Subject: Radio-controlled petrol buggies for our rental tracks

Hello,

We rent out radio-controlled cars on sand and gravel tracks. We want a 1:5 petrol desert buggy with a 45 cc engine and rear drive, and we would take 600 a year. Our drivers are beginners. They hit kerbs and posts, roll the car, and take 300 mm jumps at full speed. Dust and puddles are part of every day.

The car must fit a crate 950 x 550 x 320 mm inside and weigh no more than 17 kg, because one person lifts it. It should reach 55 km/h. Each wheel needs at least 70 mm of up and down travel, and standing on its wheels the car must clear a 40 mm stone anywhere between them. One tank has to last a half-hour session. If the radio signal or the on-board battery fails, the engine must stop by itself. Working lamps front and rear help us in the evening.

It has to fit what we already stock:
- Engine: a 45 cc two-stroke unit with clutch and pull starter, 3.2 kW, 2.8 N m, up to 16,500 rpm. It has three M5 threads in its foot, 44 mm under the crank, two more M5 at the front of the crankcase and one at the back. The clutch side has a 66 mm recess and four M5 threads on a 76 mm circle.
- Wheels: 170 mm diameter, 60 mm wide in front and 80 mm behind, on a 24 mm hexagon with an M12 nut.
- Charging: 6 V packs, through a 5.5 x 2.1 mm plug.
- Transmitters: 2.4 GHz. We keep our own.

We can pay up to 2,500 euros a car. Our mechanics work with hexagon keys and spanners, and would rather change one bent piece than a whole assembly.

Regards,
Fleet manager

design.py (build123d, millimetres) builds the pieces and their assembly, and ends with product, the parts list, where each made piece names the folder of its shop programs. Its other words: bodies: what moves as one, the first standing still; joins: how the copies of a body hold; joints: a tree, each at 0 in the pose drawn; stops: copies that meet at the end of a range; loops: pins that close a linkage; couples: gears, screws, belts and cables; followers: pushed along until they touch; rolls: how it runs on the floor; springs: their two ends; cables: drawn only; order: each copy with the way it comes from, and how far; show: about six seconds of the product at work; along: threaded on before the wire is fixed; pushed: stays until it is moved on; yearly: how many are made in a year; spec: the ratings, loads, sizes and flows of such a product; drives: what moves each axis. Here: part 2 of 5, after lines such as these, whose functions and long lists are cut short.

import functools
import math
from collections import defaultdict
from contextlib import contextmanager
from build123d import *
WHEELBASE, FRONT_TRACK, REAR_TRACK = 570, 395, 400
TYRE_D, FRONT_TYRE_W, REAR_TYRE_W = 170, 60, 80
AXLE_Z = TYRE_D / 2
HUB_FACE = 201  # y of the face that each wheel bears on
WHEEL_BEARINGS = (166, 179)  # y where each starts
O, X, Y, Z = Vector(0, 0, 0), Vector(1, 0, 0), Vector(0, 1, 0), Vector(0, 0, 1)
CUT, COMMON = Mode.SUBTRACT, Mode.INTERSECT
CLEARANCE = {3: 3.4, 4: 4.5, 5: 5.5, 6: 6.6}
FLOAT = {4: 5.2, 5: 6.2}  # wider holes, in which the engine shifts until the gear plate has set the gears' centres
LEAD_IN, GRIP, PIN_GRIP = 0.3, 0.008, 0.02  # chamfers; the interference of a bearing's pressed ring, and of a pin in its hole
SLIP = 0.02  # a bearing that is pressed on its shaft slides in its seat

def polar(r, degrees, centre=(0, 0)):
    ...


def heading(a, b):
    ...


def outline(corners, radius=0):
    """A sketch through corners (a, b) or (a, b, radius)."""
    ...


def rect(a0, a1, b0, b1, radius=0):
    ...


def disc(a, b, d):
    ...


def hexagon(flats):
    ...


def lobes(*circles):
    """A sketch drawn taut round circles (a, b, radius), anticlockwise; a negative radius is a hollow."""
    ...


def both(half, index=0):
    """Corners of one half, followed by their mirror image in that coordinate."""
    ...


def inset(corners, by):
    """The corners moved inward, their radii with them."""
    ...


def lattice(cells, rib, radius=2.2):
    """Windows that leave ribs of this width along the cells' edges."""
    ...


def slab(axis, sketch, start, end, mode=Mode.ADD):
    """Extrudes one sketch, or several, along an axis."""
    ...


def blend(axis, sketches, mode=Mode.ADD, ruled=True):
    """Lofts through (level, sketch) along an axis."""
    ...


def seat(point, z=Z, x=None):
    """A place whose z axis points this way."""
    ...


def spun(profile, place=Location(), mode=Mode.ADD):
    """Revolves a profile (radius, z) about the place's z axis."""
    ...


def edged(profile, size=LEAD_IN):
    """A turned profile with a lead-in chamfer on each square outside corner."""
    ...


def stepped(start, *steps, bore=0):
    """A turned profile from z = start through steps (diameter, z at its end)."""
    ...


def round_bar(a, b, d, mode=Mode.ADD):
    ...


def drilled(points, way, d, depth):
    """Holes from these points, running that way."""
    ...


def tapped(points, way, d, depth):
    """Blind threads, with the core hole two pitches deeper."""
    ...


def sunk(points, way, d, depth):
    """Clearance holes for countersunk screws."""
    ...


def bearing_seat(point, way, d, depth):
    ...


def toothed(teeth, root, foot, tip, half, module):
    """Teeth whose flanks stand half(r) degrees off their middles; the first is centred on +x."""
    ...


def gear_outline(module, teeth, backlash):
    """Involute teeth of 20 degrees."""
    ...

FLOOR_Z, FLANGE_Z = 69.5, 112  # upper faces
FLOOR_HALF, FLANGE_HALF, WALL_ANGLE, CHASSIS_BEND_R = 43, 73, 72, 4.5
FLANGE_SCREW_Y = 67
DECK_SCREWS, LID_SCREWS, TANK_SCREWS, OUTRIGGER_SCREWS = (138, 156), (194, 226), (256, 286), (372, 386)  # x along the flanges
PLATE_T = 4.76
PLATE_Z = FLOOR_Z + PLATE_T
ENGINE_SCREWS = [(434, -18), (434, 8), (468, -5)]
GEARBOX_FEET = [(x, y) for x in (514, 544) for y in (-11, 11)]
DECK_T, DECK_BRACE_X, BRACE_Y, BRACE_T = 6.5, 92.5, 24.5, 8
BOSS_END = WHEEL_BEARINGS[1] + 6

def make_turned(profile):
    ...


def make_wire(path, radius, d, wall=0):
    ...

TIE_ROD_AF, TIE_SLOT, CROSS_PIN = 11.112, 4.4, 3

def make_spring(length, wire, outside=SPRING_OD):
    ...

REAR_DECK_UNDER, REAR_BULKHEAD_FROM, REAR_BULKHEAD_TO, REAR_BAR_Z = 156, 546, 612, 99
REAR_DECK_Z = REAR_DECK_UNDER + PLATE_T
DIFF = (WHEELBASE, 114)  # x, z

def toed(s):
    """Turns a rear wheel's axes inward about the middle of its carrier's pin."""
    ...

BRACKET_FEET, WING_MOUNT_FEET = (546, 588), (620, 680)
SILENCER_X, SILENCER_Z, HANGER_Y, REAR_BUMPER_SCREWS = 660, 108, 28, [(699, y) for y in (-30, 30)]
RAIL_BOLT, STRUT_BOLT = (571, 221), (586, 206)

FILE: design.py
WING_SCREW_X, WING_SEAT_Z, TAIL_LAMP_Z = 658, 215, 184
WING_MOUNT_CELLS = [[(604, 197), (622, 177), (644, 205)], [(626, 174), (668, 174), (650, 200)], [(655, 199), (672, 176), (674, 192), (666, 203)]]


def make_wing_mount():
    (a, b), z, (x, h) = WING_MOUNT_FEET, REAR_DECK_Z, STRUT_BOLT
    side = [(a - 7, z), (a + 7, z), (a + 10, z + 8, 4), (b - 10, z + 8, 4), (b - 7, z), (b + 7, z), (b + 12, TAIL_LAMP_Z - 7, 2), (b + 12, TAIL_LAMP_Z + 7, 2),
            (WING_SCREW_X + 11, WING_SEAT_Z, 3), (WING_SCREW_X - 11, WING_SEAT_Z, 3), (625, 206, 20), (x - 5, h + 7, 4), (x - 5, h - 5, 4), (a - 7, z + 14, 8)]
    with BuildPart() as mount:
        slab("y", outline(side) - lattice(WING_MOUNT_CELLS, 3, 1.7), -BRACE_T / 2, BRACE_T / 2)
        tapped([(x, 0, z) for x in WING_MOUNT_FEET], Z, 4, 9)
        tapped([(WING_SCREW_X, 0, WING_SEAT_Z)], -Z, 4, 10)
        drilled([(x, -BRACE_T / 2, h)], Y, 4, BRACE_T)
        drilled([(b + 12, 0, TAIL_LAMP_Z)], -X, 5.9, 12)  # the tail lamp's seat
        drilled([(b + 3, -BRACE_T / 2, TAIL_LAMP_Z)], Y, 3.4, BRACE_T)
    return mount.part


# ---------------------------------------------------------------- wheels: z runs outward from the hub's face
RIM_R, FLANGE_R, RING_R, RIM_FLANGE_T, RING_T = 52, 62.2, 61.5, 6, 4.5
BEAD_R, BEAD_W, BEAD_RISE = 57, 2.8, 2.1  # the rib along the tyre's edge, which the ring shuts into a groove of the rim
BEAD_SCREW_R, BEAD_SCREWS, SPOKE_PAIRS = 54, 10, 12
BEAD_SPOTS = [polar(BEAD_SCREW_R, 360 * k / BEAD_SCREWS) for k in range(BEAD_SCREWS)]
HEX_AF, HUB_R, HUB_WEB, CARCASS_T, CROWN_R, TREAD_FROM, TREAD_BLOCKS = 24, 16.3, 4, 1.5, 80.5, 72, 14
BEAD_LIP, SIPE_W, WALL_RING_R = CARCASS_T - 0.35, 1.3, 69.6
TYRE_W = {"front": FRONT_TYRE_W, "rear": REAR_TYRE_W}
WHEEL_MIDDLE = {"front": FRONT_TRACK / 2 - HUB_FACE, "rear": REAR_TRACK / 2 - HUB_FACE}
DRAFT = math.tan(math.radians(0.8))


def rim_half(end):
    return TYRE_W[end] / 2 - 4.5


def spoke_backs(end):
    """z of the spokes' backs at the hub and at the barrel; the mould parts there."""
    return -4, WHEEL_MIDDLE[end] + rim_half(end) - 13


def bead_section(face, way, play=0):
    """The tyre's rib, or with its play the rim's groove, from the face of a flange."""
    inner, outer, tip = BEAD_R - play, BEAD_R + BEAD_W + play, face + way * (BEAD_RISE + play)
    return [(inner, face), (outer, face), (outer - 0.1, tip - way * 0.4), (outer - 0.5, tip), (inner + 0.5, tip), (inner + 0.1, tip - way * 0.4)]


def make_rim(end):
    near, far = WHEEL_MIDDLE[end] + rim_half(end), WHEEL_MIDDLE[end] - rim_half(end)
    (low, high), inner, hub = spoke_backs(end), RIM_R - 3, HUB_R
    with BuildPart() as rim:
        for k in range(2 * SPOKE_PAIRS):
            a, lean = 360 / SPOKE_PAIRS * (k // 2), (-1) ** k * 360 / SPOKE_PAIRS
            root, tip = polar(hub - 2, a - 0.15 * lean), polar(inner + 1, a + 0.95 * lean)
            place, length = Location(root) * Rot(0, 0, heading(root, tip)), math.dist(root, tip)
            bowed = lambda w: outline([(0, -w), (0.45 * length, -w - 0.1 * lean, 30), (length, -w), (length, w), (0.45 * length, w - 0.1 * lean, 30), (0, w)])
            blend("z", [(z, place * bowed(w)) for z, w in ((low - 1, 1.3), (near, 1.3 - DRAFT * (near - low + 1)))])
        spun([(hub - 1, low), (inner + 0.5, high), (inner + 0.5, high + 9), (hub - 1, low + 8)], mode=COMMON)
        spun([(inner, high), (inner + DRAFT * (near - high), near), (FLANGE_R - 0.1, near), (FLANGE_R, near - RIM_FLANGE_T + 0.3), (RIM_R, near - RIM_FLANGE_T),
              (RIM_R, far + RIM_FLANGE_T), (FLANGE_R, far + RIM_FLANGE_T - 0.3), (FLANGE_R - 0.1, far), (inner + DRAFT * (high - far), far)], Rot(0, 0, 7))
        spun([(6.15, 0), (6.15, HUB_WEB), (hub - 0.2, HUB_WEB), (hub, low), (hub - 0.2, -10), (0, -10), (0, 0)])
        blend("z", [(-10, hexagon(HEX_AF + 0.4)), (0, hexagon(HEX_AF + 0.15))], CUT)  # the 24 mm wheel hexagon
        for face, way in ((near, -1), (far, 1)):
            spun(bead_section(face, way, 0.15), Rot(0, 0, 7), CUT)
            drilled([(*p, face) for p in BEAD_SPOTS], Z * way, 2.3, RIM_FLANGE_T)
    return rim.part


def make_front_rim():
    return make_rim("front")


def make_rear_rim():
    return make_rim("rear")


RING_COUNTERBORE = 2


def make_bead_ring():
    """z = 0 lies on the rim; the lip squeezes the tyre's bead."""
    with BuildPart() as ring:
        spun([(49.5, 0), (BEAD_R - 0.4, 0), (BEAD_R - 0.2, BEAD_LIP), (RING_R, BEAD_LIP), (RING_R - 0.5, RING_T, 1), (50, RING_T, 0.8)])
        drilled([(*p, 0) for p in BEAD_SPOTS], Z, 3.1, RING_T)
        drilled([(*p, RING_T) for p in BEAD_SPOTS], -Z, 5.8, RING_COUNTERBORE)
    return ring.part


def carcass(end, depth=0.0):
    """The tyre's section without tread, that far under its skin."""
    half, bead = TYRE_W[end] / 2, rim_half(end) + CARCASS_T
    side = [(BEAD_R - 6, bead, 0), (FLANGE_R + 1, bead, 0), (FLANGE_R + 4, half, 6), (CROWN_R - 2.5, half, 9)]
    return inset([*side, (CROWN_R + 0.5, 0, 150), *((r, -z, k) for r, z, k in reversed(side))], depth)


@functools.cache
def make_tyre(end):
    half, top = TYRE_W[end] / 2, TYRE_D / 2
    shoulder = [(-5, half + 2), (6, half + 2), (6, 0.66 * half), (9, 0.46 * half), (2, 0.4 * half), (-5, 0.62 * half)]
    short = [(t, z * (0.85 if z < half else 1)) for t, z in shoulder]
    middle = [(-14, -2), (-4, -2), (0, 1.5), (4, 5), (14, 5), (14, 0.34 * half), (-2, 0.34 * half), (-5, 0.26 * half), (-14, 0.26 * half)]
    zigzag = [(-15, 0.08 * half), (-6, 0.08 * half), (1, 0.23 * half), (9, 0.23 * half)]
    sipe, notch = outline(zigzag + [(t, z + SIPE_W) for t, z in reversed(zigzag)]), rect(-1, 2, 0.76 * half, half + 3)
    blocks = [((outline(block) - cut).face(), shift) for block, cut, shift in ((shoulder, notch, 0), (short, notch, 0.5), (middle, sipe, 0))]
    with BuildPart() as tyre:
        rows = [(360 * (k + shift) / TREAD_BLOCKS, block) for k in range(TREAD_BLOCKS) for block, shift in blocks]
        add([Solid.extrude(seat(polar(68, a), polar(1, a), polar(s, a + 90)) * block, polar(top - 67, a)) for a, block in rows for s in (-1, 1)])
        spun([(TREAD_FROM, half + 1), (top - 2.5, half + 1, 7), (top + 0.6, 0, 130), (top - 2.5, -half - 1, 7), (TREAD_FROM, -half - 1)], Rot(0, 0, 7), COMMON)
        spun(carcass(end), Rot(0, 0, 7))
        spun(carcass(end, CARCASS_T), mode=CUT)
        drilled([(0, 0, -half)], Z, 2 * BEAD_R, 2 * half)
        for s in (-1, 1):
            spun(bead_section(s * rim_half(end), -s), Rot(0, 0, 7))
            spun([(WALL_RING_R + r, s * (half + z)) for r, z in ((-0.9, -0.5), (0.9, -0.5), (0.4, 0.5), (-0.4, 0.5))], Rot(0, 0, 7))
    return tyre.part


def make_front_tyre():
    return make_tyre("front")


def make_rear_tyre():
    return make_tyre("rear")


def make_foam(end):
    """Stretched on to the rim's barrel, it fills the tyre."""
    half, well, crown = rim_half(end) - 0.5, rim_half(end) - RIM_FLANGE_T - 0.5, CROWN_R - CARCASS_T
    return make_turned(both([(RIM_R - 0.5, 0), (RIM_R - 0.2, well, 2), (FLANGE_R + 0.2, well + 0.2), (FLANGE_R + 0.4, half, 2), (crown - 2.6, half, 7), (crown + 0.1, 0)], 1))


def make_front_foam():
    return make_foam("front")


def make_rear_foam():
    return make_foam("rear")


# axles run along z, which counts from the car's middle
HUB_PIN_Z, AXLE_END, AXLE_D = BOSS_END + 7, HUB_FACE + HUB_WEB + 12, 12
AXLE_STEPS = [(AXLE_D + GRIP, BOSS_END - 0.3), (AXLE_D - 0.03, HUB_FACE), (9.4, HUB_FACE + 3), (12, AXLE_END)]
FRONT_AXLE = edged(stepped(WHEEL_BEARINGS[0] - 3, (15.5, WHEEL_BEARINGS[0]), *AXLE_STEPS))
WHEEL_HUB = edged(stepped(BOSS_END, (15.5, BOSS_END + 1.5), (27.5, HUB_FACE), bore=AXLE_D))
BEARING_SPACER = edged(stepped(0, (15.5, WHEEL_BEARINGS[1] - WHEEL_BEARINGS[0] - 6), bore=12.2))
CUP_D, CUP_BORE, DRIVE_PIN, DRIVE_SLOT = 22, 16, 4, 4.3
# A spring in the outer cup holds the half shaft against a rubber ring in the inner one. The inner ball lies 7.5 deep, and the outer 7 to 14 over the wheel's travel.
INNER_FLOOR, INNER_BALL_Y, INNER_MOUTH = 30.5, 38.5, 46
OUTER_MOUTH, OUTER_BALL_Y, OUTER_SLOT_END, OUTER_FLOOR = 137, 146, 156, 162
CUP_SPRING, CUP_SPRING_SEAT = (10.3, 16, 3, 0.8, 10), OUTER_FLOOR + 1  # fitted and free length, active coils, wire, outside
HALF_SHAFT_D, BALL_D = 9, 15.8
HALF_SHAFT_L = ((toed(1) * Location((0, OUTER_BALL_Y, AXLE_Z))).position - Vector(0, INNER_BALL_Y, DIFF[1])).length


def cup_mouth(floor, mouth):
    """The inside of a drive cup, from the edge of its floor."""
    return [(CUP_BORE / 2, floor), (CUP_BORE / 2, mouth + math.copysign(2, floor - mouth)), (CUP_BORE / 2 + 1.5, mouth), (CUP_D / 2, mouth)]


REAR_AXLE = edged([(0, OUTER_FLOOR), *cup_mouth(OUTER_FLOOR, OUTER_MOUTH), *stepped(0, (CUP_D, WHEEL_BEARINGS[0] - 1), (15.5, WHEEL_BEARINGS[0]), *AXLE_STEPS)[2:]])


def make_front_axle():
    with BuildPart() as axle:
        spun(FRONT_AXLE)
        drilled([(-7, 0, HUB_PIN_Z)], X, DRIVE_PIN, 14)
    return axle.part


def make_rear_axle():
    with BuildPart() as axle:
        spun(REAR_AXLE)
        slab("z", rect(-CUP_D, CUP_D, -DRIVE_SLOT / 2, DRIVE_SLOT / 2), OUTER_MOUTH, OUTER_SLOT_END, CUT)
        drilled([(0, 0, OUTER_FLOOR)], Z, CUP_SPRING[4] + 0.5, CUP_SPRING_SEAT - OUTER_FLOOR)
        drilled([(-7, 0, HUB_PIN_Z)], X, DRIVE_PIN, 14)
    return axle.part


def make_wheel_hub():
    with BuildPart() as hub:
        spun(WHEEL_HUB)
        slab("z", hexagon(HEX_AF), BOSS_END, HUB_FACE, COMMON)
        drilled([(0, -13, HUB_PIN_Z)], Y, DRIVE_PIN - PIN_GRIP, 26)
    return hub.part


def make_bearing_spacer():
    return make_turned(BEARING_SPACER)


def ball_end(centre, way):
    """A ball of the half shaft, from its flank to its flat end, and the foot of the cone that runs down to the shank."""
    arc = [polar(BALL_D / 2, way * a, (0, centre)) for a in (-30, 20, 75)]
    return arc, (HALF_SHAFT_D / 2, arc[0][1] - way * (arc[0][0] - HALF_SHAFT_D / 2) / math.tan(math.radians(30)))


def half_shaft_section():
    (inner, near), (outer, far) = ball_end(0, -1), ball_end(HALF_SHAFT_L, 1)
    with BuildSketch() as section:
        with BuildLine():
            ThreePointArc(*inner)
            Polyline(inner[0], near, far, outer[0])
            ThreePointArc(*outer)
            Polyline(inner[2], (0, inner[2][1]), (0, outer[2][1]), outer[2])
        make_face()
    return section.face()


def make_half_shaft():
    section = Plane.XZ.location * half_shaft_section()
    with BuildPart() as shaft:
        revolve(section, Axis.Z)
        drilled([(0, -BALL_D, z) for z in (0, HALF_SHAFT_L)], Y, DRIVE_PIN - PIN_GRIP, 2 * BALL_D)
    return shaft.part


def make_cup_spring():
    return make_spring(CUP_SPRING[0], *CUP_SPRING[3:])


BOOT_BACK, BOOT_AHEAD = 12.5, 22  # from the ball's centre to where the boot grips the cup and the shaft
BOOT_INSIDE = [(10.8, -1.5), (10.8, 1.5), (13, 4, 3), (14.6, 21.5, 3), (8.5, 25, 1.5), (10.5, 28.5, 2), (4.3, 32), (4.3, 35.5)]  # z = 0 is the middle of the bead on the cup
BOOT_OUTSIDE = [(12.6, -1.5, 0.6), (12.6, 1.6), (14, 3.6, 4), (15.7, 22, 4), (10.4, 25.1, 0.6), (12.2, 28.8, 3), (6.2, 32.2), (6.2, 35.5, 0.6)]


def make_boot():
    return make_turned(BOOT_INSIDE + BOOT_OUTSIDE[::-1])


# ---------------------------------------------------------------- transmission: positions are (x, z); shafts run along their own z, which is the car's y
MODULE, BACKLASH = 1.5, 0.1
PINION_TEETH, SPUR_TEETH, LAY_TEETH, IDLER_TEETH, DIFF_TEETH = 17, 57, 18, 24, 45
OVERALL_RATIO = SPUR_TEETH / PINION_TEETH * DIFF_TEETH / LAY_TEETH
CRANK, ENGINE_Y = (452, 128), -5
LAY = polar(MODULE * (PINION_TEETH + SPUR_TEETH) / 2, 15, CRANK)


def meeting(a, reach_a, b, reach_b, side):
    """Where two links from a and b meet, on that side of the line between them."""
    span = math.dist(a, b)
    return polar(reach_a, heading(a, b) + side * math.degrees(math.acos((reach_a**2 + span**2 - reach_b**2) / (2 * reach_a * span))), a)


IDLER = meeting(LAY, MODULE * (LAY_TEETH + IDLER_TEETH) / 2, DIFF, MODULE * (IDLER_TEETH + DIFF_TEETH) / 2, -1)
GEARBOX_HALF, GEAR_ROOM, TEETH_FROM, TEETH_TO = 22, 15, -14, -3
GEARBOX_SIDE = [(494, PLATE_Z, 4), (610, PLATE_Z, 3), (610, 154, 6), (556, 154, 20), (LAY[0] - 19.5, 167, 18), (LAY[0] - 19.5, 128, 20), (494, 108, 20)]
GEARBOX_SCREWS = [(534, 148), (531, 82), (603, 81), (603, 147)]
GEARBOX_DOWELS, DOWEL_L = [(592, 149), (501, 82)], 12
GEAR_POST, TIE_SCREW = (501, 94), (523, 153)
GEAR_PLATE_Y, GEAR_PLATE_T, POST_SINK, DRIVE_HEX = 74, 8, 5, 10
GEAR_PLATE_FACE = GEAR_PLATE_Y + GEAR_PLATE_T
SPUR_FROM, SPUR_TO = GEAR_PLATE_FACE + 3, GEAR_PLATE_FACE + 13


def make_gearbox_half(side):
    rooms = [disc(*c, MODULE * (n + 2) + 2) for c, n in ((LAY, LAY_TEETH), (IDLER, IDLER_TEETH), (DIFF, DIFF_TEETH))]
    with BuildPart() as half:
        slab("y", outline(GEARBOX_SIDE), 0, side * GEARBOX_HALF)
        slab("y", rooms, 0, side * GEAR_ROOM, CUT)
        for (x, z), d, depth, clear in ((DIFF, 26, 5, 23), (LAY, 24, 6, 17 * (side > 0)), (IDLER, 24, 6, 0)):
            bearing_seat((x, side * GEAR_ROOM, z), Y * side, d + SLIP, depth)
            drilled([(x, side * GEAR_ROOM, z)], Y * side, *((clear, 7) if clear else (d - 3, depth + 0.4)))
        drilled([(x, 0, z) for x, z in GEARBOX_SCREWS], Y * side, CLEARANCE[4] if side < 0 else 4, GEARBOX_HALF)
        drilled([(x, 0, z) for x, z in GEARBOX_DOWELS], Y * side, 4 + side * PIN_GRIP, DOWEL_L / 2 + 1)  # pressed in the left half, a sliding fit in the right
        slab("y", [rect(542, 596, 78, 96, 6.5), rect(542, 596, 132, 150, 6.5), rect(588, 606, 100, 128, 6.5), rect(534, 552, 100, 128, 6.5)], side * GEARBOX_HALF, side * (GEAR_ROOM + 2.5), CUT)
        tapped([(x, y, PLATE_Z) for x, y in GEARBOX_FEET if y * side > 0], Z, 4, 8.5)
        if side > 0:
            tapped([(GEAR_POST[0], GEARBOX_HALF, GEAR_POST[1])], -Y, 5, 12)
        else:
            drilled([(x, -GEARBOX_HALF, z) for x, z in GEARBOX_SCREWS], Y, 7.5, 12)
            tapped([(TIE_SCREW[0], -GEARBOX_HALF, TIE_SCREW[1])], Y, 5, 11)
    return half.part


def make_left_gearbox_half():
    return make_gearbox_half(-1)


def make_right_gearbox_half():
    return make_gearbox_half(1)


def tip_d(teeth):
    return MODULE * (teeth + 2)


def cut_teeth(teeth, start, end):
    slab("z", disc(0, 0, tip_d(teeth) + 2) - gear_outline(MODULE, teeth, BACKLASH), start, end, CUT)


DISC_FROM, DISC_TO, DISC_D, DISC_PIN_Z = 56, 62, 44, 50
LAYSHAFT = edged(stepped(-GEAR_ROOM - 6, (12 + GRIP, -GEAR_ROOM), (15.5, TEETH_FROM), (tip_d(LAY_TEETH), TEETH_TO), (15.5, GEAR_ROOM), (12 + GRIP, GEAR_ROOM + 7), (11.97, SPUR_FROM), (11.4, SPUR_TO - 0.2)))
IDLER_GEAR = edged(stepped(-GEAR_ROOM - 6, (12 + GRIP, -GEAR_ROOM), (15.5, TEETH_FROM), (tip_d(IDLER_TEETH), TEETH_TO), (15.5, GEAR_ROOM), (12 + GRIP, GEAR_ROOM + 6), bore=7))


def hex_drive():
    """The hexagon that carries a gear, and the thread for its screw."""
    slab("z", disc(0, 0, 14) - hexagon(DRIVE_HEX - 0.05), SPUR_FROM, SPUR_TO, CUT)
    tapped([(0, 0, SPUR_TO - 0.2)], -Z, 5, 11)


def make_layshaft():
    with BuildPart() as shaft:
        spun(LAYSHAFT)
        cut_teeth(LAY_TEETH, TEETH_FROM, TEETH_TO)
        hex_drive()
        drilled([(-7, 0, DISC_PIN_Z)], X, CROSS_PIN - PIN_GRIP, 14)
    return shaft.part


def make_idler_gear():
    with BuildPart() as gear:
        spun(IDLER_GEAR)
        cut_teeth(IDLER_TEETH, TEETH_FROM, TEETH_TO)
    return gear.part


PINION = edged(stepped(SPUR_FROM, (tip_d(PINION_TEETH), SPUR_TO), bore=DRIVE_HEX))
SPUR = edged(stepped(SPUR_FROM, (tip_d(SPUR_TEETH), SPUR_TO), bore=DRIVE_HEX))
SPUR_HOLES, SPUR_HOLE_D, SPUR_WEB = [polar(23.5, 60 * k) for k in range(6)], 18, 4


def make_pinion():
    with BuildPart() as gear:
        spun(PINION)
        cut_teeth(PINION_TEETH, SPUR_FROM, SPUR_TO)
        slab("z", hexagon(DRIVE_HEX), SPUR_FROM, SPUR_TO, CUT)
    return gear.part


def spur_web():
    slab("z", disc(0, 0, 73) - disc(0, 0, 20), SPUR_FROM + SPUR_WEB, SPUR_TO, CUT)
    drilled([(*p, SPUR_FROM) for p in SPUR_HOLES], Z, SPUR_HOLE_D, SPUR_WEB)


def make_spur_gear():
    with BuildPart() as gear:
        spun(SPUR)
        cut_teeth(SPUR_TEETH, SPUR_FROM, SPUR_TO)
        slab("z", hexagon(DRIVE_HEX), SPUR_FROM, SPUR_TO, CUT)
        spur_web()
    return gear.part


DIFF_OD, DIFF_BORE, DIFF_ROOM, STEM_D, STEM_PLAY, STEM_HEX = 48, 33, 11, 10, 0.05, 8
DIFF_SCREWS, SPIDER_L, SPIDER_SLOT = [polar(20.3, 45 + 90 * k) for k in range(4)], 38, DRIVE_PIN + 0.05
DIFF_GASKET_T, DIFF_FACE, LID_SPIGOT = 0.5, DIFF_ROOM - 0.4, 2  # the gasket is squeezed by a fifth
STEM_SEAL, SEAL_D, SEAL_W, SIDE_SHIM, PLANET_SHIM = (10, 1.5), 12.4, 2, (10.1, 16, 0.2), (4.1, 8, 0.3)


def stem_seal_groove(sense):
    """In the floor of case or lid, where a shim covers it."""
    return [(SEAL_D / 2, sense * DIFF_ROOM), (SEAL_D / 2, sense * (DIFF_ROOM + SEAL_W)), (STEM_D / 2, sense * (DIFF_ROOM + SEAL_W))]


DIFF_CASE = edged([*stepped(-GEAR_ROOM - 5, (17 + GRIP, -GEAR_ROOM), (19.5, TEETH_FROM), (tip_d(DIFF_TEETH), TEETH_TO), (DIFF_OD, DIFF_FACE), bore=STEM_D)[:-1],
                   (DIFF_BORE / 2, DIFF_FACE), (DIFF_BORE / 2, -DIFF_ROOM), *stem_seal_groove(-1)])
DIFF_LID = edged([*stepped(DIFF_ROOM - LID_SPIGOT, (DIFF_BORE - 0.04, DIFF_ROOM), (DIFF_OD, 14), (19.5, GEAR_ROOM), (17 + GRIP, GEAR_ROOM + 5), bore=STEM_D)[1:],
                  *stem_seal_groove(1)[::-1], (14.5, DIFF_ROOM), (14.5, DIFF_ROOM - LID_SPIGOT)])
SIDE_FACE, SIDE_BACK, PLANET_FACE, PLANET_BACK = 5.5, DIFF_ROOM - 0.3, 10, 15.6
STEM_END = SIDE_FACE + 0.2
DRIVE_CUP = edged([(0, INNER_FLOOR), *cup_mouth(INNER_FLOOR, INNER_MOUTH), *stepped(0, (CUP_D, GEARBOX_HALF + 1), (14, GEAR_ROOM + 5.1), (STEM_D - STEM_PLAY, SIDE_BACK), (9.1, STEM_END))[2:]])


def make_diff_case():
    with BuildPart() as case:
        spun(DIFF_CASE)
        cut_teeth(DIFF_TEETH, TEETH_FROM, TEETH_TO)
        tapped([(*p, DIFF_FACE) for p in DIFF_SCREWS], -Z, 3, 8)
        for angle in (0, 90):
            slab("z", lobes(*((*polar(s * SPIDER_L / 2, angle), SPIDER_SLOT / 2) for s in (-1, 1))), -SPIDER_SLOT / 2, DIFF_FACE, CUT)
    return case.part


def make_diff_lid():
    with BuildPart() as lid:
        spun(DIFF_LID)
        sunk([(*p, 14) for p in DIFF_SCREWS], -Z, 3, 3)
    return lid.part


def make_diff_gasket():
    with BuildPart() as gasket:
        slab("z", disc(0, 0, DIFF_OD) - disc(0, 0, DIFF_BORE + 0.2) - [disc(*p, CLEARANCE[3]) for p in DIFF_SCREWS], 0, DIFF_GASKET_T)
    return gasket.part


SPIDER_PIN = edged(stepped(-SPIDER_L / 2, (DRIVE_PIN, SPIDER_L / 2)))


def make_spider_pin():
    """Two of them cross in their notches."""
    with BuildPart() as pin:
        spun(SPIDER_PIN)
        slab("x", rect(0, DRIVE_PIN, -SPIDER_SLOT / 2, SPIDER_SLOT / 2), -DRIVE_PIN, DRIVE_PIN, CUT)
    return pin.part


def make_drive_cup():
    with BuildPart() as cup:
        spun(DRIVE_CUP)
        slab("z", rect(-CUP_D, CUP_D, -DRIVE_SLOT / 2, DRIVE_SLOT / 2), INNER_FLOOR + 0.5, INNER_MOUTH, CUT)
        slab("z", disc(0, 0, 12) - hexagon(STEM_HEX - 0.05), STEM_END, SIDE_BACK, CUT)
        tapped([(0, 0, STEM_END)], Z, 4, 10)
    return cup.part


SIDE_TEETH, PLANET_TEETH, BEVEL_ANGLE, BEVEL_BACKLASH = 18, 10, 25, 0.15
SIDE_BLANK = [(0, SIDE_FACE), (9.6, SIDE_FACE), (10.4, 4.7), (14.1, 6.4), (12.4, 9.4), (9, SIDE_BACK), (0, SIDE_BACK)]
PLANET_BLANK = [(0, PLANET_FACE), (6.7, PLANET_FACE), (8.6, 12.9), (6.2, 14.6), (4, PLANET_BACK), (0, PLANET_BACK)]


def bevel_teeth(teeth, mate, small, back):
    """Straight bevel teeth with spherical involute flanks, whose apex is the origin, from the small end to the back face."""
    cone, reach = math.atan2(teeth, mate), MODULE * math.hypot(teeth, mate) / 2
    base = math.asin(math.sin(cone) * math.cos(math.radians(BEVEL_ANGLE)))
    root, tip = (cone + math.atan(h * MODULE / reach) for h in (-1.15, 0.95))
    rolled = lambda angle: math.acos(min(math.cos(angle) / math.cos(base), 1))
    involute = lambda angle: rolled(angle) / math.sin(base) - math.atan(math.tan(rolled(angle)) / math.sin(base))
    half = lambda angle: math.degrees((math.pi / 2 - BEVEL_BACKLASH / 2 / MODULE) / teeth + involute(cone) - involute(angle))
    foot = max(base, root + 0.25 * MODULE / reach)
    section = lambda z: toothed(teeth, *(z * math.tan(a) for a in (root, foot, tip)), lambda r: half(math.atan2(r, z)), MODULE * z / reach)
    blend("z", [(z, section(z)) for z in (small, back)])


def make_side_gear():
    with BuildPart() as gear:
        bevel_teeth(SIDE_TEETH, PLANET_TEETH, SIDE_FACE - 1, SIDE_BACK)
        spun(SIDE_BLANK, mode=COMMON)
        slab("z", hexagon(STEM_HEX), 4, DIFF_ROOM, CUT)
    return gear.part


def make_planet_gear():
    with BuildPart() as gear:
        bevel_teeth(PLANET_TEETH, SIDE_TEETH, PLANET_FACE, PLANET_BACK)
        spun(PLANET_BLANK, mode=COMMON)
        drilled([(0, 0, PLANET_FACE)], Z, DRIVE_PIN + 0.1, PLANET_BACK - PLANET_FACE)
    return gear.part


CLUTCH_FACE, CLUTCH_BORE, BELL_FROM, BELL_TO, CARRIER_BEARINGS = 30, 54, 34, 52, (57, 70)
REGISTER_D, REGISTER_L = 66, 2  # the recess round the crank that centres the carrier
CLUTCH_SCREWS, CARRIER_SCREWS = [polar(38, 45 + 90 * k) for k in range(4)], [polar(18.5, 60 + 120 * k) for k in range(3)]
CLUTCH_BELL = edged([(0, BELL_TO - 2.5), (CLUTCH_BORE / 2, BELL_TO - 2.5), (CLUTCH_BORE / 2, BELL_FROM),
                     *stepped(BELL_FROM, (CLUTCH_BORE + 3, BELL_TO), (15.5, CARRIER_BEARINGS[0]), (12 + GRIP, CARRIER_BEARINGS[1] + 6), (11.97, SPUR_FROM), (11.4, SPUR_TO - 0.2))[1:]])
SEAT_R = (24 + SLIP) / 2
CLUTCH_CARRIER = edged([*stepped(CLUTCH_FACE - REGISTER_L, (REGISTER_D - 0.03, CLUTCH_FACE), (86, CLUTCH_FACE + 5), (65, 57), (46, GEAR_PLATE_Y), (28, GEAR_PLATE_Y + 2), bore=2 * SEAT_R)[1:], (SEAT_R, CARRIER_BEARINGS[1]),
                        (10.5, CARRIER_BEARINGS[1]), (10.5, CARRIER_BEARINGS[0] + 6), (SEAT_R, CARRIER_BEARINGS[0] + 6), (SEAT_R, BELL_TO + 1.5), (30, BELL_TO + 1.5), (30, CLUTCH_FACE - REGISTER_L)])
BELL_SPACER = edged(stepped(0, (15.5, SPUR_FROM - CARRIER_BEARINGS[1] - 6), bore=12.2))
POST_SPACER = edged(stepped(0, (11, GEAR_PLATE_Y - GEARBOX_HALF), bore=CLEARANCE[5]))


def make_clutch_bell():
    with BuildPart() as bell:
        spun(CLUTCH_BELL)
        hex_drive()
    return bell.part


def make_clutch_carrier():
    with BuildPart() as carrier:
        spun(CLUTCH_CARRIER)
        drilled([(*p, CLUTCH_FACE) for p in CLUTCH_SCREWS], Z, CLEARANCE[5], 5)
        tapped([(*p, GEAR_PLATE_Y) for p in CARRIER_SCREWS], -Z, 4, 10)
    return carrier.part


def make_bell_spacer():
    return make_turned(BELL_SPACER)


def make_gear_post():
    return make_turned(POST_SPACER)


COVER_R, COVER_NOSE_R, COVER_WALL, COVER_DEPTH = 51, 26, 2.5, 23
COVER_SCREWS = [polar(COVER_R + 4.5, a, LAY) for a in (125, 305)] + [polar(COVER_NOSE_R + 4.5, 235, CRANK)]
CAM = (LAY[0] + 17, 68.1)  # x, y of the brake cam's upright shaft
CALIPER_FROM, CALIPER_TO, CALIPER_HALF, CALIPER_Y = 10.5, 31, 13.5, 46  # x from the layshaft
CALIPER_SCREWS, PAD_PIN = [(LAY[0] + 27, LAY[1] + z) for z in (-10, 10)], 26.5


def kidney(centre, radius, start, end, width):
    """A slot that curves about a centre, between two angles."""
    inner, outer = ([polar(radius + s * width / 2, a, centre) for a in (start, (start + end) / 2, end)] for s in (-1, 1))
    tips = [polar(width / 2, a + turn, polar(radius, a, centre)) for a, turn in ((start, -90), (end, 90))]
    return Face(Wire([Edge.make_three_point_arc(*p) for p in (outer, (outer[2], tips[1], inner[2]), inner[::-1], (inner[0], tips[0], outer[0]))]))


def make_gear_plate():
    """It shuts the gear cover from behind."""
    with BuildPart() as plate:
        (a, b, c), ear = COVER_SCREWS, 6.5
        rim = [(*CRANK, COVER_NOSE_R), (*c, ear), (*GEAR_POST, 9), (*b, ear), (*LAY, COVER_R), (*a, ear)]
        slab("y", lobes(*rim), GEAR_PLATE_Y, GEAR_PLATE_FACE)
        slab("y", [kidney(LAY, 31, a, b, 26) for a, b in ((68, 150), (245, 292))], GEAR_PLATE_Y + 2.5, GEAR_PLATE_FACE, CUT)
        bearing_seat((LAY[0], GEAR_PLATE_Y, LAY[1]), Y, 24 - GRIP, 6)
        bearing_seat((CRANK[0], GEAR_PLATE_Y, CRANK[1]), Y, 28.05, 2.2)
        drilled([(x, GEAR_PLATE_Y, z) for x, z in (LAY, CRANK)], Y, 20, GEAR_PLATE_T)
        sunk([(x, GEAR_PLATE_FACE, z) for x, z in CALIPER_SCREWS], -Y, 4, GEAR_PLATE_T)
        drilled([(CRANK[0] + a, GEAR_PLATE_Y, CRANK[1] - b) for a, b in CARRIER_SCREWS], Y, FLOAT[4], GEAR_PLATE_T)
        drilled([(GEAR_POST[0], GEAR_PLATE_Y, GEAR_POST[1])], Y, FLOAT[5], GEAR_PLATE_T)
        drilled([(GEAR_POST[0], GEAR_PLATE_FACE, GEAR_POST[1])], -Y, 10, POST_SINK)
        drilled([(x, GEAR_PLATE_Y, z) for x, z in COVER_SCREWS], Y, 4, GEAR_PLATE_T)
    return plate.part


def gear_cover_skin(wall, mode):
    """The cover's outside, or with its wall the room inside; y = 0 is the gear plate's face."""
    plan = lambda less: lobes((*CRANK, COVER_NOSE_R - less - wall), (*LAY, COVER_R - less - wall))
    blend("y", [(0, plan(0)), (COVER_DEPTH - 3 - 0.4 * wall, plan(0.7)), (COVER_DEPTH - wall, plan(3.5 - 0.6 * wall))], mode)
    spun([(0, 10), (41 - wall, 10), (40.7 - wall, COVER_DEPTH - 0.5 - wall), (30 - wall, COVER_DEPTH + 6 - wall, 20), (0, COVER_DEPTH + 6 - wall)], seat((LAY[0], 0, LAY[1]), Y), mode)

def make_gear_cover():
    with BuildPart() as cover:
        gear_cover_skin(0, Mode.ADD)
        slab("y", [disc(*p, 13) for p in COVER_SCREWS], 0, 3)
        gear_cover_skin(COVER_WALL, CUT)
        drilled([(x, 0, z) for x, z in COVER_SCREWS], Y, CLEARANCE[4], 3)
    return cover.part


BRAKE_DISC = edged(stepped(DISC_PIN_Z - 4, (18, DISC_FROM), (DISC_D, DISC_FROM + 2), (22, DISC_TO - 2), (DISC_D, DISC_TO), bore=12.1))  # two plates with an air gap between
BACKING_T, LINING_T, PAD_HALF, PAD_MIDDLE = 1.52, 1.5, 6, 17
PAD_T = BACKING_T + LINING_T
FIXED_PAD_BACK = DISC_FROM - 0.1 - PAD_T  # a screw moves this pad up as the linings wear, and the disc slides along
CAM_D, CAM_FLAT, CAM_LEAN, LEVER_Z, LEVER_T, BRAKE_LEVER_R = 8, 2, 15, 176, 5, 24
CAM_LIFT = CAM_FLAT * math.cos(math.radians(CAM_LEAN)) + math.sqrt(CAM_D**2 / 4 - CAM_FLAT**2) * math.sin(math.radians(CAM_LEAN))
PAD_BACK = CAM[1] - CAM_LIFT
BRAKE_CAM = edged(stepped(LAY[1] - CALIPER_HALF, (CAM_D - 0.05, LAY[1] + CALIPER_HALF + 0.1), (10, LEVER_Z), (6, LEVER_Z + LEVER_T)))


def make_brake_disc():
    with BuildPart() as plate:
        spun(BRAKE_DISC)
        slab("z", rect(-10, 10, -1.6, 1.6), DISC_PIN_Z - 4, DISC_PIN_Z + 2.5, CUT)  # it floats 1 and 2.5 along its pin, so that both pads bite
        drilled([(*polar(16.5, 45 * k), DISC_FROM) for k in range(8)], Z, 3.4, DISC_TO - DISC_FROM)
    return plate.part


def make_caliper():
    """x and z count from the layshaft."""
    with BuildPart() as caliper:
        slab("y", rect(CALIPER_FROM, CALIPER_TO, -CALIPER_HALF, CALIPER_HALF, 2), CALIPER_Y, GEAR_PLATE_Y)
        near, far, half = FIXED_PAD_BACK, CAM[1] + 1, PAD_HALF + 0.1
        slab("x", [rect(near, far, -half, half), *(disc(y, s * (half - 1.4), 4.2) for y in (near + 1.4, far - 1.4) for s in (-1, 1))], CALIPER_FROM, CALIPER_TO, CUT)
        slab("x", rect(DISC_FROM - 1, DISC_TO + 1.3, -CALIPER_HALF, CALIPER_HALF), CALIPER_FROM, DISC_D / 2 + 1, CUT)
        drilled([(CAM[0] - LAY[0], CAM[1], CALIPER_HALF)], -Z, CAM_D, 2 * CALIPER_HALF)
        drilled([(PAD_PIN, CALIPER_Y, 0)], Y, CROSS_PIN - PIN_GRIP, GEAR_PLATE_Y - CALIPER_Y)
        drilled([(PAD_MIDDLE, CALIPER_Y, 0)], Y, 4, FIXED_PAD_BACK - CALIPER_Y)
        tapped([(x - LAY[0], GEAR_PLATE_Y, z - LAY[1]) for x, z in CALIPER_SCREWS], -Y, 4, 9)
    return caliper.part


def make_brake_pad():
    """The steel back, on which the lining is bonded."""
    with BuildPart() as pad:
        slab("z", rect(CALIPER_FROM + 1, CALIPER_TO, -PAD_HALF, PAD_HALF, 1.5), 0, BACKING_T)
        drilled([(PAD_PIN, 0, 0)], Z, CROSS_PIN + 0.2, BACKING_T)
    return pad.part


def make_brake_lining():
    with BuildPart() as lining:
        slab("z", rect(CALIPER_FROM + 1, 2 * PAD_MIDDLE - CALIPER_FROM - 1, -PAD_HALF, PAD_HALF, 1.5), 0, LINING_T)
    return lining.part


def make_brake_cam():
    with BuildPart() as cam:
        spun(BRAKE_CAM)
        slab("z", rect(CAM_FLAT, CAM_D, -CAM_D, CAM_D), LAY[1] - PAD_HALF - 0.2, LAY[1] + PAD_HALF + 0.2, CUT)
        slab("z", rect(-CAM_D, CAM_D, CAM_FLAT, CAM_D), LEVER_Z, LEVER_Z + LEVER_T, CUT)
    return cam.part


def make_brake_lever():
    with BuildPart() as lever:
        slab("z", lobes((0, 0, 5), (*polar(BRAKE_LEVER_R, CAM_LEAN), 4), (2, 5, 3.5)), 0, LEVER_T)
        drilled([O], Z, 6, LEVER_T)
        drilled([(*polar(BRAKE_LEVER_R, CAM_LEAN), 0)], Z, 3.1, LEVER_T)
        drilled([(0, 0, LEVER_T / 2)], Y, 3, 10)
    return lever.part


# ---------------------------------------------------------------- engine: a bought unit, drawn about its crank's axis and its cylinder's middle
ENGINE = Location((CRANK[0], ENGINE_Y, CRANK[1]))
BORE, STROKE, CON_ROD_L, CRANK_ANGLE = 43, 31, 52, 30
CRANK_PIN = polar(STROKE / 2, CRANK_ANGLE)
PISTON_PIN_Z = CRANK_PIN[1] + math.sqrt(CON_ROD_L**2 - CRANK_PIN[0] ** 2)
ENGINE_FOOT, CASE_DECK, HEAD_TOP, EXHAUST_FACE, EXHAUST_Z, EXHAUST_BOLT_Y, INTAKE_Z = -44, 32, 97, 45, 54, 18, 62
FLANGE_Y, FAN_BACK, FAN_FRONT, STARTER_END, STARTER_EARS = CLUTCH_FACE - ENGINE_Y, -33, -73, -106, (42, 138, 222, 318)
ALONG_Y = seat(O, Y)
PLUG = seat((9, 0, 84), (math.sin(math.radians(52)), 0, math.cos(math.radians(52))))
THROTTLE = (-72, 0, 29.5)  # foot of the throttle's upright spindle
THROTTLE_R, THROTTLE_TURN, FILTER_D = 10, 70, 74
THROTTLE_EYE = polar(THROTTLE_R, 90 - THROTTLE_TURN / 2)  # at idle
FILTER = seat((-90, 0, INTAKE_Z), (-math.cos(math.radians(5)), 0, math.sin(math.radians(5))))
ENGINE_SPACER = edged(stepped(0, (14, CRANK[1] + ENGINE_FOOT - PLATE_Z), bore=CLEARANCE[5]))
ENGINE_FEET = [(x - CRANK[0], y - ENGINE_Y, ENGINE_FOOT) for x, y in ENGINE_SCREWS]
# A brace from the chassis's flanges and a tie to the gearbox make the crankcase the top chord of the backbone, 50 and 80 above the rear plate
OUTRIGGER_T, BRACE_SCREWS = 5, [(412, y) for y in (-9, 9)]
ENGINE_BRACE_Z = FLANGE_Z + OUTRIGGER_T
ENGINE_BRACE = both([(389, 14, 15), (376, 42, 15), (376, 56, 4), (367, 61, 3), (367, FLANGE_HALF, 4), (392, FLANGE_HALF, 6), (401, 52, 15), (401, 29, 8), (418.5, 14, 4)], 1)
TIE_FROM, TIE_FOOT, TIE_BAR_T, TIE_FOOT_Z = CRANK[0] + 32, 10, 11, 141.5
LUG_HOLES = [(x - CRANK[0], y - ENGINE_Y, ENGINE_BRACE_Z + PLATE_T - CRANK[1]) for x, y in BRACE_SCREWS]
BOSS_HOLE = (TIE_FROM - CRANK[0], -GEARBOX_HALF - TIE_BAR_T / 2 - ENGINE_Y, TIE_FOOT_Z - CRANK[1])


def make_engine_spacer():
    return make_turned(ENGINE_SPACER)


def make_engine_brace():
    with BuildPart() as brace:
        slab("z", outline(ENGINE_BRACE), 0, PLATE_T)
        drilled([(x, s * FLANGE_SCREW_Y, 0) for x in OUTRIGGER_SCREWS for s in (-1, 1)], Z, FLOAT[4], PLATE_T)
        drilled([(x, y, 0) for x, y in BRACE_SCREWS], Z, CLEARANCE[5], PLATE_T)
    return brace.part


def make_engine_tie():
    (x, z), knee, low = TIE_SCREW, TIE_FROM + TIE_FOOT, TIE_FOOT_Z - 5.5
    with BuildPart() as tie:
        slab("y", outline([(TIE_FROM, low), (knee, low), (knee, z - 5.5, 1.6), (x + 6, z - 5.5, 5), (x + 6, z + 5.5, 5), (TIE_FROM, z + 5.5)]), -TIE_BAR_T / 2, TIE_BAR_T / 2)
        drilled([(TIE_FROM, 0, TIE_FOOT_Z)], X, CLEARANCE[5], TIE_FOOT)
        drilled([(x, -TIE_BAR_T / 2, z)], Y, FLOAT[5], TIE_BAR_T)
    return tie.part


def make_crankcase():
    with BuildPart() as case:
        spun(stepped(FAN_BACK, (100, FAN_BACK + 3), (44, -20), (64, 20), (44, FLANGE_Y - 7), (86, FLANGE_Y)), ALONG_Y)
        slab("z", rect(-29, 29, -26, 26, 8), 10, CASE_DECK)
        slab("z", rect(-25, 23, -20, 20, 6), ENGINE_FOOT, -20)
        slab("z", rect(LUG_HOLES[0][0] - 6, -25, LUG_HOLES[0][1] - 6, LUG_HOLES[1][1] + 6, 3), LUG_HOLES[0][2], LUG_HOLES[0][2] + 16)
        slab("x", rect(BOSS_HOLE[1] - 5.5, BOSS_HOLE[1] + 5.5, BOSS_HOLE[2] - 5.5, CASE_DECK - 1, 2), 18, BOSS_HOLE[0])
        spun(stepped(FAN_BACK, (13, -27), (22, -21), (28, -13), (54, 13), (28, 21), (22, 27), (13, FLANGE_Y)), ALONG_Y, CUT)
        drilled([(0, 0, CASE_DECK)], -Z, BORE + 1, 14)
        drilled([(0, FLANGE_Y, 0)], -Y, REGISTER_D, REGISTER_L + 0.5)
        drilled(ENGINE_FEET + LUG_HOLES, Z, 5, 14)
        drilled([BOSS_HOLE], -X, 5, 12)
        drilled([(x, FLANGE_Y, z) for x, z in CLUTCH_SCREWS], -Y, 5, 7)
    return case.part


def make_main_bearing():
    """A 6001 bearing with the oil seal outside it."""
    return make_turned(stepped(13, (28, 21), (22, 26), bore=12))


def make_cylinder():
    with BuildPart() as cylinder:
        spun(stepped(CASE_DECK, (54, HEAD_TOP - 3)))
        slab("z", rect(-29, 29, -26, 26, 8), CASE_DECK, CASE_DECK + 5)
        for k in range(9):
            slab("z", rect(-38, 42, -30, 36, 14), HEAD_TOP - 6.5 * k - 3.2 * (k == 0) - 2 * (k > 0), HEAD_TOP - 6.5 * k)
        slab("x", lobes((-EXHAUST_BOLT_Y, EXHAUST_Z, 6), (0, EXHAUST_Z, 12), (EXHAUST_BOLT_Y, EXHAUST_Z, 6), (0, EXHAUST_Z, 12)), 16, EXHAUST_FACE)
        slab("x", rect(-14, 14, INTAKE_Z - 20, INTAKE_Z + 12, 5), -38, -16)
        spun([(0, CASE_DECK), (BORE / 2, CASE_DECK), (BORE / 2, 84), (13, 84), (8, 90, 6), (0, 90)], mode=CUT)
        drilled([(0, 0, EXHAUST_Z)], X, 16, EXHAUST_FACE)
        drilled([(0, 0, INTAKE_Z - 12)], -X, 13, 38)
        drilled([(EXHAUST_FACE, s * EXHAUST_BOLT_Y, EXHAUST_Z) for s in (-1, 1)], -X, 5, 14)
        spun(stepped(0, (10, 14), (22, 60)), PLUG, CUT)
    return cylinder.part


def make_crankshaft():
    with BuildPart() as crank:
        spun(stepped(FAN_FRONT + 6, (10, -36), (12, -12.9), (47, -5), (0.1, 5), (47, 12.9), (12, FLANGE_Y + 4), (10, FLANGE_Y + 17)), ALONG_Y)
        slab("y", disc(0, 0, 2), -5, 5, CUT)
        slab("y", disc(*CRANK_PIN, 12), -5, 5)
    return crank.part


def make_con_rod():
    with BuildPart() as rod:
        slab("y", [disc(0, 0, 19), lobes((0, 0, 4.5), (0, CON_ROD_L, 3.5)), disc(0, CON_ROD_L, 15)], -4.9, 4.9)
        slab("y", [disc(0, 0, 12.05), disc(0, CON_ROD_L, 10.05)], -5, 5, CUT)
    return rod.part


def make_piston():
    r = BORE / 2 - 0.03
    with BuildPart() as piston:
        spun([(0, 15), (r, 15), (r, 12.5), (r - 1.5, 12.5), (r - 1.5, 11.3), (r, 11.3), (r, 9.8), (r - 1.5, 9.8), (r - 1.5, 8.6), (r, 8.6), (r, -11), (r - 2.2, -11),
              (r - 3.5, 11), (0, 11)])
        slab("y", disc(0, 0, 10), -19, 19)
        for s in (-1, 1):
            slab("y", disc(0, 0, 16), s * 5, s * 19.2)
    return piston.part


def make_flywheel():
    with BuildPart() as wheel:
        spun([(5, -36), (45, -36), (45, -48), (40, -48), (40, -41), (12, -41), (12, -58), (5, -58)], ALONG_Y)
        slab("y", [Rot(0, 0, 30 * k) * rect(26, 44, -1, 1) for k in range(12)], -62, -41)
    return wheel.part


def make_clutch_shoes():
    """The hub with its two lined shoes, flung out against the bell."""
    start = BELL_FROM - ENGINE_Y
    with BuildPart() as clutch:
        spun(stepped(start, (CLUTCH_BORE, start + 13), bore=10), ALONG_Y)
        slab("y", disc(0, 0, 38) - lobes((0, -14, 6), (0, 14, 6)) - disc(0, 0, 18), start + 3, start + 13, CUT)
        slab("y", [rect(7, 10, 12, 30), rect(-10, -7, -30, -12)], start, start + 13, CUT)
    return clutch.part


def make_ignition_coil():
    with BuildPart() as coil:
        slab("y", outline([(-20, 38), (20, 38), (20, 54), (12, 54), (12, 72, 3), (-12, 72, 3), (-12, 54), (-20, 54)]) - disc(0, 0, 90.7), -50, FAN_BACK)
    return coil.part


def make_fan_cover():
    side = [(-50, -50, 48), (47, -50, 46), (39, 86, 9), (-32, 86, 15), (-50, 48, 30)]
    with BuildPart() as cover:
        blend("y", [(FAN_BACK, outline(side)), (FAN_FRONT + 6, outline(inset(side, 0.6))), (FAN_FRONT, outline(inset(side, 5)))])
        slab("y", outline(inset(side, 2.6)) + disc(0, 0, 92), FAN_BACK, FAN_FRONT + 8, CUT)
        slab("y", disc(0, 0, 56), FAN_FRONT, FAN_BACK, CUT)
        slab("y", rect(6, 30, 48, 72, 2), FAN_FRONT, FAN_FRONT + 0.6, CUT)
        slab("z", [rect(-20, 30, y, y + 2.4, 1) for y in (-43, -50)], 85, 88)
        drilled([(24, -57, 80)], Z, 6, 8)  # for the plug lead
        drilled([(-44, -60, 70)], X, 3, 12)  # for the stop button's wire
    return cover.part


def make_cylinder_shroud():
    plan = [(-43, FAN_BACK, 1), (43, FAN_BACK, 1), (43, 41, 8), (-43, 41, 16)]
    with BuildPart() as shroud:
        blend("z", [(64, outline(plan)), (96, outline(plan)), (102, outline([(-38, FAN_BACK, 1), (43, FAN_BACK, 1), (43, 36, 8), (-38, 36, 13)]))])
        slab("z", outline([(-40.5, FAN_BACK + 2.5), (50, FAN_BACK + 2.5), (50, 38.5), (-40.5, 38.5, 13.5)]), 60, HEAD_TOP, CUT)
        slab("z", rect(-38, 42, -30, 36, 14), 60, HEAD_TOP, CUT)
        slab("x", rect(-15, 15, 60, INTAKE_Z + 15, 2), -44, -36, CUT)
        slab("y", outline([(46, 60), (46, 88), (0, 80, 20), (-14, 60)]), 30, 42, CUT)
        slab("z", disc(10, 0, 56) - disc(10, 0, 52), 102, 103.5)
        slab("z", [disc(x, -27, 7) for x in (-31, 36)], 102, 104.2)  # screw heads
        spun(stepped(10, (27, 60)), PLUG, CUT)
    return shroud.part


def make_recoil_starter():
    with BuildPart() as starter:
        spun([(0, STARTER_END), (28, STARTER_END, 4), (34, FAN_FRONT - 10), (37, FAN_FRONT), (34, FAN_FRONT), (26, STARTER_END + 3), (0, STARTER_END + 3)], ALONG_Y)
        spun(stepped(STARTER_END + 3, (10, STARTER_END + 5), (50, STARTER_END + 19), (22, FAN_FRONT + 5)), ALONG_Y)
        slab("y", [lobes((*polar(36, a), 5), (*polar(46, a), 5)) for a in STARTER_EARS], FAN_FRONT - 5, FAN_FRONT)
        slab("y", [disc(*polar(46, a), 7.6) for a in STARTER_EARS], FAN_FRONT - 7.2, FAN_FRONT - 5)  # screw heads
        slab("y", [Rot(0, 0, 20 * k) * rect(29, 40, -1.6, 1.6) for k in range(-1, 2)] + [Rot(0, 0, 180 + 20 * k) * rect(29, 40, -1.6, 1.6) for k in range(-1, 2)], FAN_FRONT - 20, FAN_FRONT - 9, CUT)
        spun(stepped(-14, (13, 0)), HANDLE)
    return starter.part


HANDLE = seat((18, -96, 36), (0.42, -0.42, 0.8), (1, 0, -0.5))


def make_starter_handle():
    with BuildPart() as handle:
        slab("y", outline(both([(6, 0, 1), (7, 24, 12), (36, 22, 4), (38, 30, 5), (16, 42, 50)])), -7.5, 7.5)
        slab("z", [rect(s * 9, s * 31, y, y + 3.6, 1.5) for s in (-1, 1) for y in (-5, 1.4)] + [disc(0, 0, 9)], 31, 44, CUT)
    return handle.part


def make_spark_plug():
    with BuildPart() as plug:
        spun(stepped(4, (10, 14), (15, 24), (9, 30)))  # M10 x 1
    return plug.part


def make_plug_cap():
    with BuildPart() as cap:
        spun([(4.5, 26), (10, 26), (10, 52, 6), (0, 52), (0, 30), (4.5, 30)])
        spun([(0, 0), (7.5, 0), (5.5, 24, 2), (0, 24)], seat((0, 0, 44), -Y))
    return cap.part


def make_stop_button():
    with BuildPart() as button:
        blend("x", [(-36, rect(-68, -53, 62, 82, 2)), (-47, rect(-67, -54, 63, 81, 3)), (-49, rect(-65, -56, 66, 78, 3))])
        slab("y", outline([(-32, 86), (-50, 48), (-20, 48), (-20, 86)]), FAN_FRONT, FAN_BACK, CUT)
    return button.part


def make_intake_block():
    with BuildPart() as block:
        slab("x", rect(-14, 14, INTAKE_Z - 20, INTAKE_Z + 12, 5), -50, -38)
        slab("x", rect(-21, 21, INTAKE_Z - 14, INTAKE_Z + 22, 5), -58, -50)
        round_bar((-60, 0, INTAKE_Z + 1), (-36, 0, INTAKE_Z - 13), 12, CUT)
    return block.part


CARB_NIPPLES = [(-72, -17, INTAKE_Z - 8), (-72, 15, INTAKE_Z + 19)]


def make_carburettor():
    x = THROTTLE[0]
    with BuildPart() as carb:
        slab("x", rect(-17, 17, INTAKE_Z - 15, INTAKE_Z + 15, 3), -88, -58)
        slab("z", rect(x - 13, x + 13, -15, 15, 4), INTAKE_Z + 15, INTAKE_Z + 22)
        spun([(0, 0), (8, 0), (8, 10, 6), (0, 10)], seat((x, 0, INTAKE_Z + 22)))  # primer bulb
        drilled([(-88, 0, INTAKE_Z)], X, 13, 30)
        drilled([(x, 0, INTAKE_Z - 15)], Z, 4.05, 26)
        for dx in (-6, 6):
            round_bar((x + dx, -17, INTAKE_Z + 5), (x + dx, -27, INTAKE_Z + 5), 6)  # mixture needles
        slab("y", lobes((x - 8, INTAKE_Z, 4), (x - 14, INTAKE_Z - 6, 3)), 17, 21)  # choke lever
    return carb.part


def make_throttle_lever():
    with BuildPart() as lever:
        slab("z", lobes((0, 0, 4.5), (*THROTTLE_EYE, 3.5)), 0, 3)
        spun(stepped(3, (7, INTAKE_Z - 15.1 - THROTTLE[2]), (4, INTAKE_Z + 10 - THROTTLE[2])))
        drilled([(*THROTTLE_EYE, 0)], Z, 3.1, 3)
    return lever.part


def make_filter_base():
    with BuildPart() as base:
        spun([(6.5, 0), (14, 0), (14, 4), (31, 8, 3), (33, 13), (35.5, 13, 1), (35.5, 15.5), (34, 15.5), (34, 17.5), (35.5, 17.5), (35.5, 20), (24, 20), (24, 12), (6.5, 8)], FILTER)
        round_bar((-88, 0, INTAKE_Z), (-92, 0, INTAKE_Z), 26)
        drilled([(-88, 0, INTAKE_Z)], -X, 13, 10)
    return base.part


def make_filter_foam():
    return make_turned([(24, 20), (FILTER_D / 2, 20, 2), (FILTER_D / 2, 86, 4), (24, 86)])


def make_filter_cap():
    return make_turned([(0, 84), (24, 84), (24, 86), (33, 86), (33, 89, 2), (8, 91), (5, 91), (5, 94, 1), (0, 94)])


# ---------------------------------------------------------------- exhaust, welded of stainless steel
HEADER_D, HEADER_WALL, HEADER_BEND_R, SILENCER_D, SILENCER_HALF, EXHAUST_WALL = 19.05, 1.5, 38, 44.45, 68, 1.2
RISER_D, RISER_Y, RISER_BEND_R, OUTLET_D, OUTLET_L, OUTLET_Z, OUTLET_SPLAY, OUTLET_FROM = 12.7, 58, 20, 31.75, 56, 162, 23, 30
PORT = Vector(CRANK[0] + EXHAUST_FACE, ENGINE_Y, CRANK[1] + EXHAUST_Z)
HEADER = [PORT + X, (SILENCER_X, ENGINE_Y, PORT.Z), (SILENCER_X, ENGINE_Y, SILENCER_Z + 14)]
RISER = [(0, 0, SILENCER_Z + 15), (0, 0, OUTLET_Z), (OUTLET_FROM - 4, 0, OUTLET_Z)]
OUTLET_CAP = edged([(RISER_D / 2, 9), (RISER_D / 2, 3), (OUTLET_D / 2 - 2.6, -3), (OUTLET_D / 2 - EXHAUST_WALL, -3), (OUTLET_D / 2 - EXHAUST_WALL, 0), (OUTLET_D / 2, 0),
                    (OUTLET_D / 2, 1), (RISER_D / 2 + 1.5, 5), (RISER_D / 2 + 1.5, 9)])
CAN_END_DEPTH, GASKET_T = 14, 0.8
BOBBIN_D, BOBBIN_L, BOBBIN_STUD = 15, 15, 7  # the silencer hangs on two silicone mounts, which take up the header's growth and the engine's shaking
HANGER_TOP = REAR_DECK_UNDER - BOBBIN_L
HANGER = edged(stepped(SILENCER_Z + SILENCER_D / 2 - 3, (6, SILENCER_Z + SILENCER_D / 2), (11, HANGER_TOP)))
BAFFLE_Y, BAFFLE_T, BAFFLE_HOLES = 42, 1.21, [polar(12, 45 + 90 * k) for k in range(4)]  # two baffles part the can into three chambers


def make_header():
    return make_wire(HEADER, HEADER_BEND_R, HEADER_D, HEADER_WALL)


def make_riser():
    return make_wire(RISER, RISER_BEND_R, RISER_D, EXHAUST_WALL)


def make_port_plate(bore, thickness):
    with BuildPart() as flange:
        slab("z", lobes((-EXHAUST_BOLT_Y, 0, 7.5), (0, 0, 14.5), (EXHAUST_BOLT_Y, 0, 7.5), (0, 0, 14.5)), 0, thickness)
        drilled([O], Z, bore, thickness)
        drilled([(s * EXHAUST_BOLT_Y, 0, 0) for s in (-1, 1)], Z, CLEARANCE[5], thickness)
    return flange.part


def make_exhaust_flange():
    return make_port_plate(HEADER_D + 0.15, PLATE_T)


def make_exhaust_gasket():
    return make_port_plate(16, GASKET_T)


SILENCER_HOLES = [(ENGINE_Y, HEADER_D), *((s * RISER_Y, RISER_D) for s in (-1, 1)), *((s * HANGER_Y, 6) for s in (-1, 1))]


def make_silencer():
    with BuildPart() as can:
        slab("y", disc(0, 0, SILENCER_D) - disc(0, 0, SILENCER_D - 2 * EXHAUST_WALL), -SILENCER_HALF, SILENCER_HALF)
        for y, d in SILENCER_HOLES:
            drilled([(0, y, 0)], Z, round(d + 0.1, 1) if d < 13 else 19.447, SILENCER_D)
    return can.part


CAN_END = [(0, CAN_END_DEPTH, 0), (SILENCER_D / 2, CAN_END_DEPTH, 12), (SILENCER_D / 2, 0, 0)]


def make_silencer_end():
    r, t = SILENCER_D / 2, EXHAUST_WALL
    return make_turned([*CAN_END, (r - t, 0), (r - t, CAN_END_DEPTH - t, CAN_END[1][2] - t), (0, CAN_END_DEPTH - t)])


def make_outlet():
    return make_turned(stepped(0, (OUTLET_D, OUTLET_L), bore=OUTLET_D - 2 * EXHAUST_WALL))


def make_outlet_cap():
    return make_turned(OUTLET_CAP)


def make_hanger():
    with BuildPart() as hanger:
        spun(HANGER)
        tapped([(0, 0, HANGER_TOP)], -Z, 4, BOBBIN_STUD + 1.5)
    return hanger.part


def make_bobbin():
    with BuildPart() as bobbin:
        spun(stepped(-BOBBIN_STUD, (4, 0), (BOBBIN_D, BOBBIN_L)))
        drilled([(0, 0, BOBBIN_L)], -Z, 4, 6.5)
    return bobbin.part


def make_baffle():
    with BuildPart() as baffle:
        slab("z", disc(0, 0, SILENCER_D - 2 * EXHAUST_WALL - 0.15) - [disc(*p, 9) for p in BAFFLE_HOLES], 0, BAFFLE_T)
    return baffle.part


# ---------------------------------------------------------------- fuel tank
TANK_FROM, TANK_TO, TANK_TOP, TANK_WALL, NECK_X, NECK_D, NECK_L = 237.1, 372, 148, 2.5, 325, 34, 54
NECK_LEAD, NECK_RIDGE, RIDGE_FROM = 4, 0.9, -11  # the moulded thread, which starts this far under the neck's end
NECK = seat((NECK_X, -29, 122), (0, -math.cos(math.radians(40)), math.sin(math.radians(40))))
GROMMET, FILLER_D = Vector(264, -12, TANK_TOP), 24
TANK_SECTION = both([(42, FLOOR_Z, 8), (54.5, FLANGE_Z, 14), (40, TANK_TOP, 14)])


def thread_ridge(place, radius, height, start):
    """Two turns of a coarse round thread that stands this high on a wall of that radius."""
    foot, apex = radius - math.copysign(0.45, height), radius + 1.5 * height
    section = Plane.XZ.location * outline([(foot, start - 1.5), (apex, start, 0.8), (foot, start + 1.5)])
    quarter = Solid.sweep(section, Edge.make_helix(NECK_LEAD, NECK_LEAD / 4, radius, (0, 0, start)), is_frenet=True)
    add([place * Location((0, 0, k * NECK_LEAD / 4), (0, 0, 20 + 90 * k)) * quarter for k in range(8)])


def tank_skin(wall, mode=Mode.ADD):
    """The tank's outside, or with its wall the room inside."""
    end = [(wall, 5 + 0.3 * wall), (1.5 + 0.6 * wall, 2.6 + 0.85 * wall), (5 + 0.15 * wall, 1.4 + wall)]  # from each end: how far along, and how far in
    rows = [*((TANK_FROM + along, less) for along, less in end), (NECK_X, wall), *((TANK_TO - along, less - 0.5) for along, less in reversed(end))]
    blend("x", [(x, outline(inset(TANK_SECTION, less))) for x, less in rows], mode)
    neck = NECK_D / 2 - wall
    spun([(0, 0), (neck + 4, 0), (neck + 4, 27 - 0.3 * wall), (neck, 37 - 0.3 * wall), (neck, NECK_L - wall, 3 - wall), (0, NECK_L - wall)], NECK, mode)
    if not wall:
        thread_ridge(NECK * Location((0, 0, NECK_L)), NECK_D / 2, NECK_RIDGE, RIDGE_FROM)
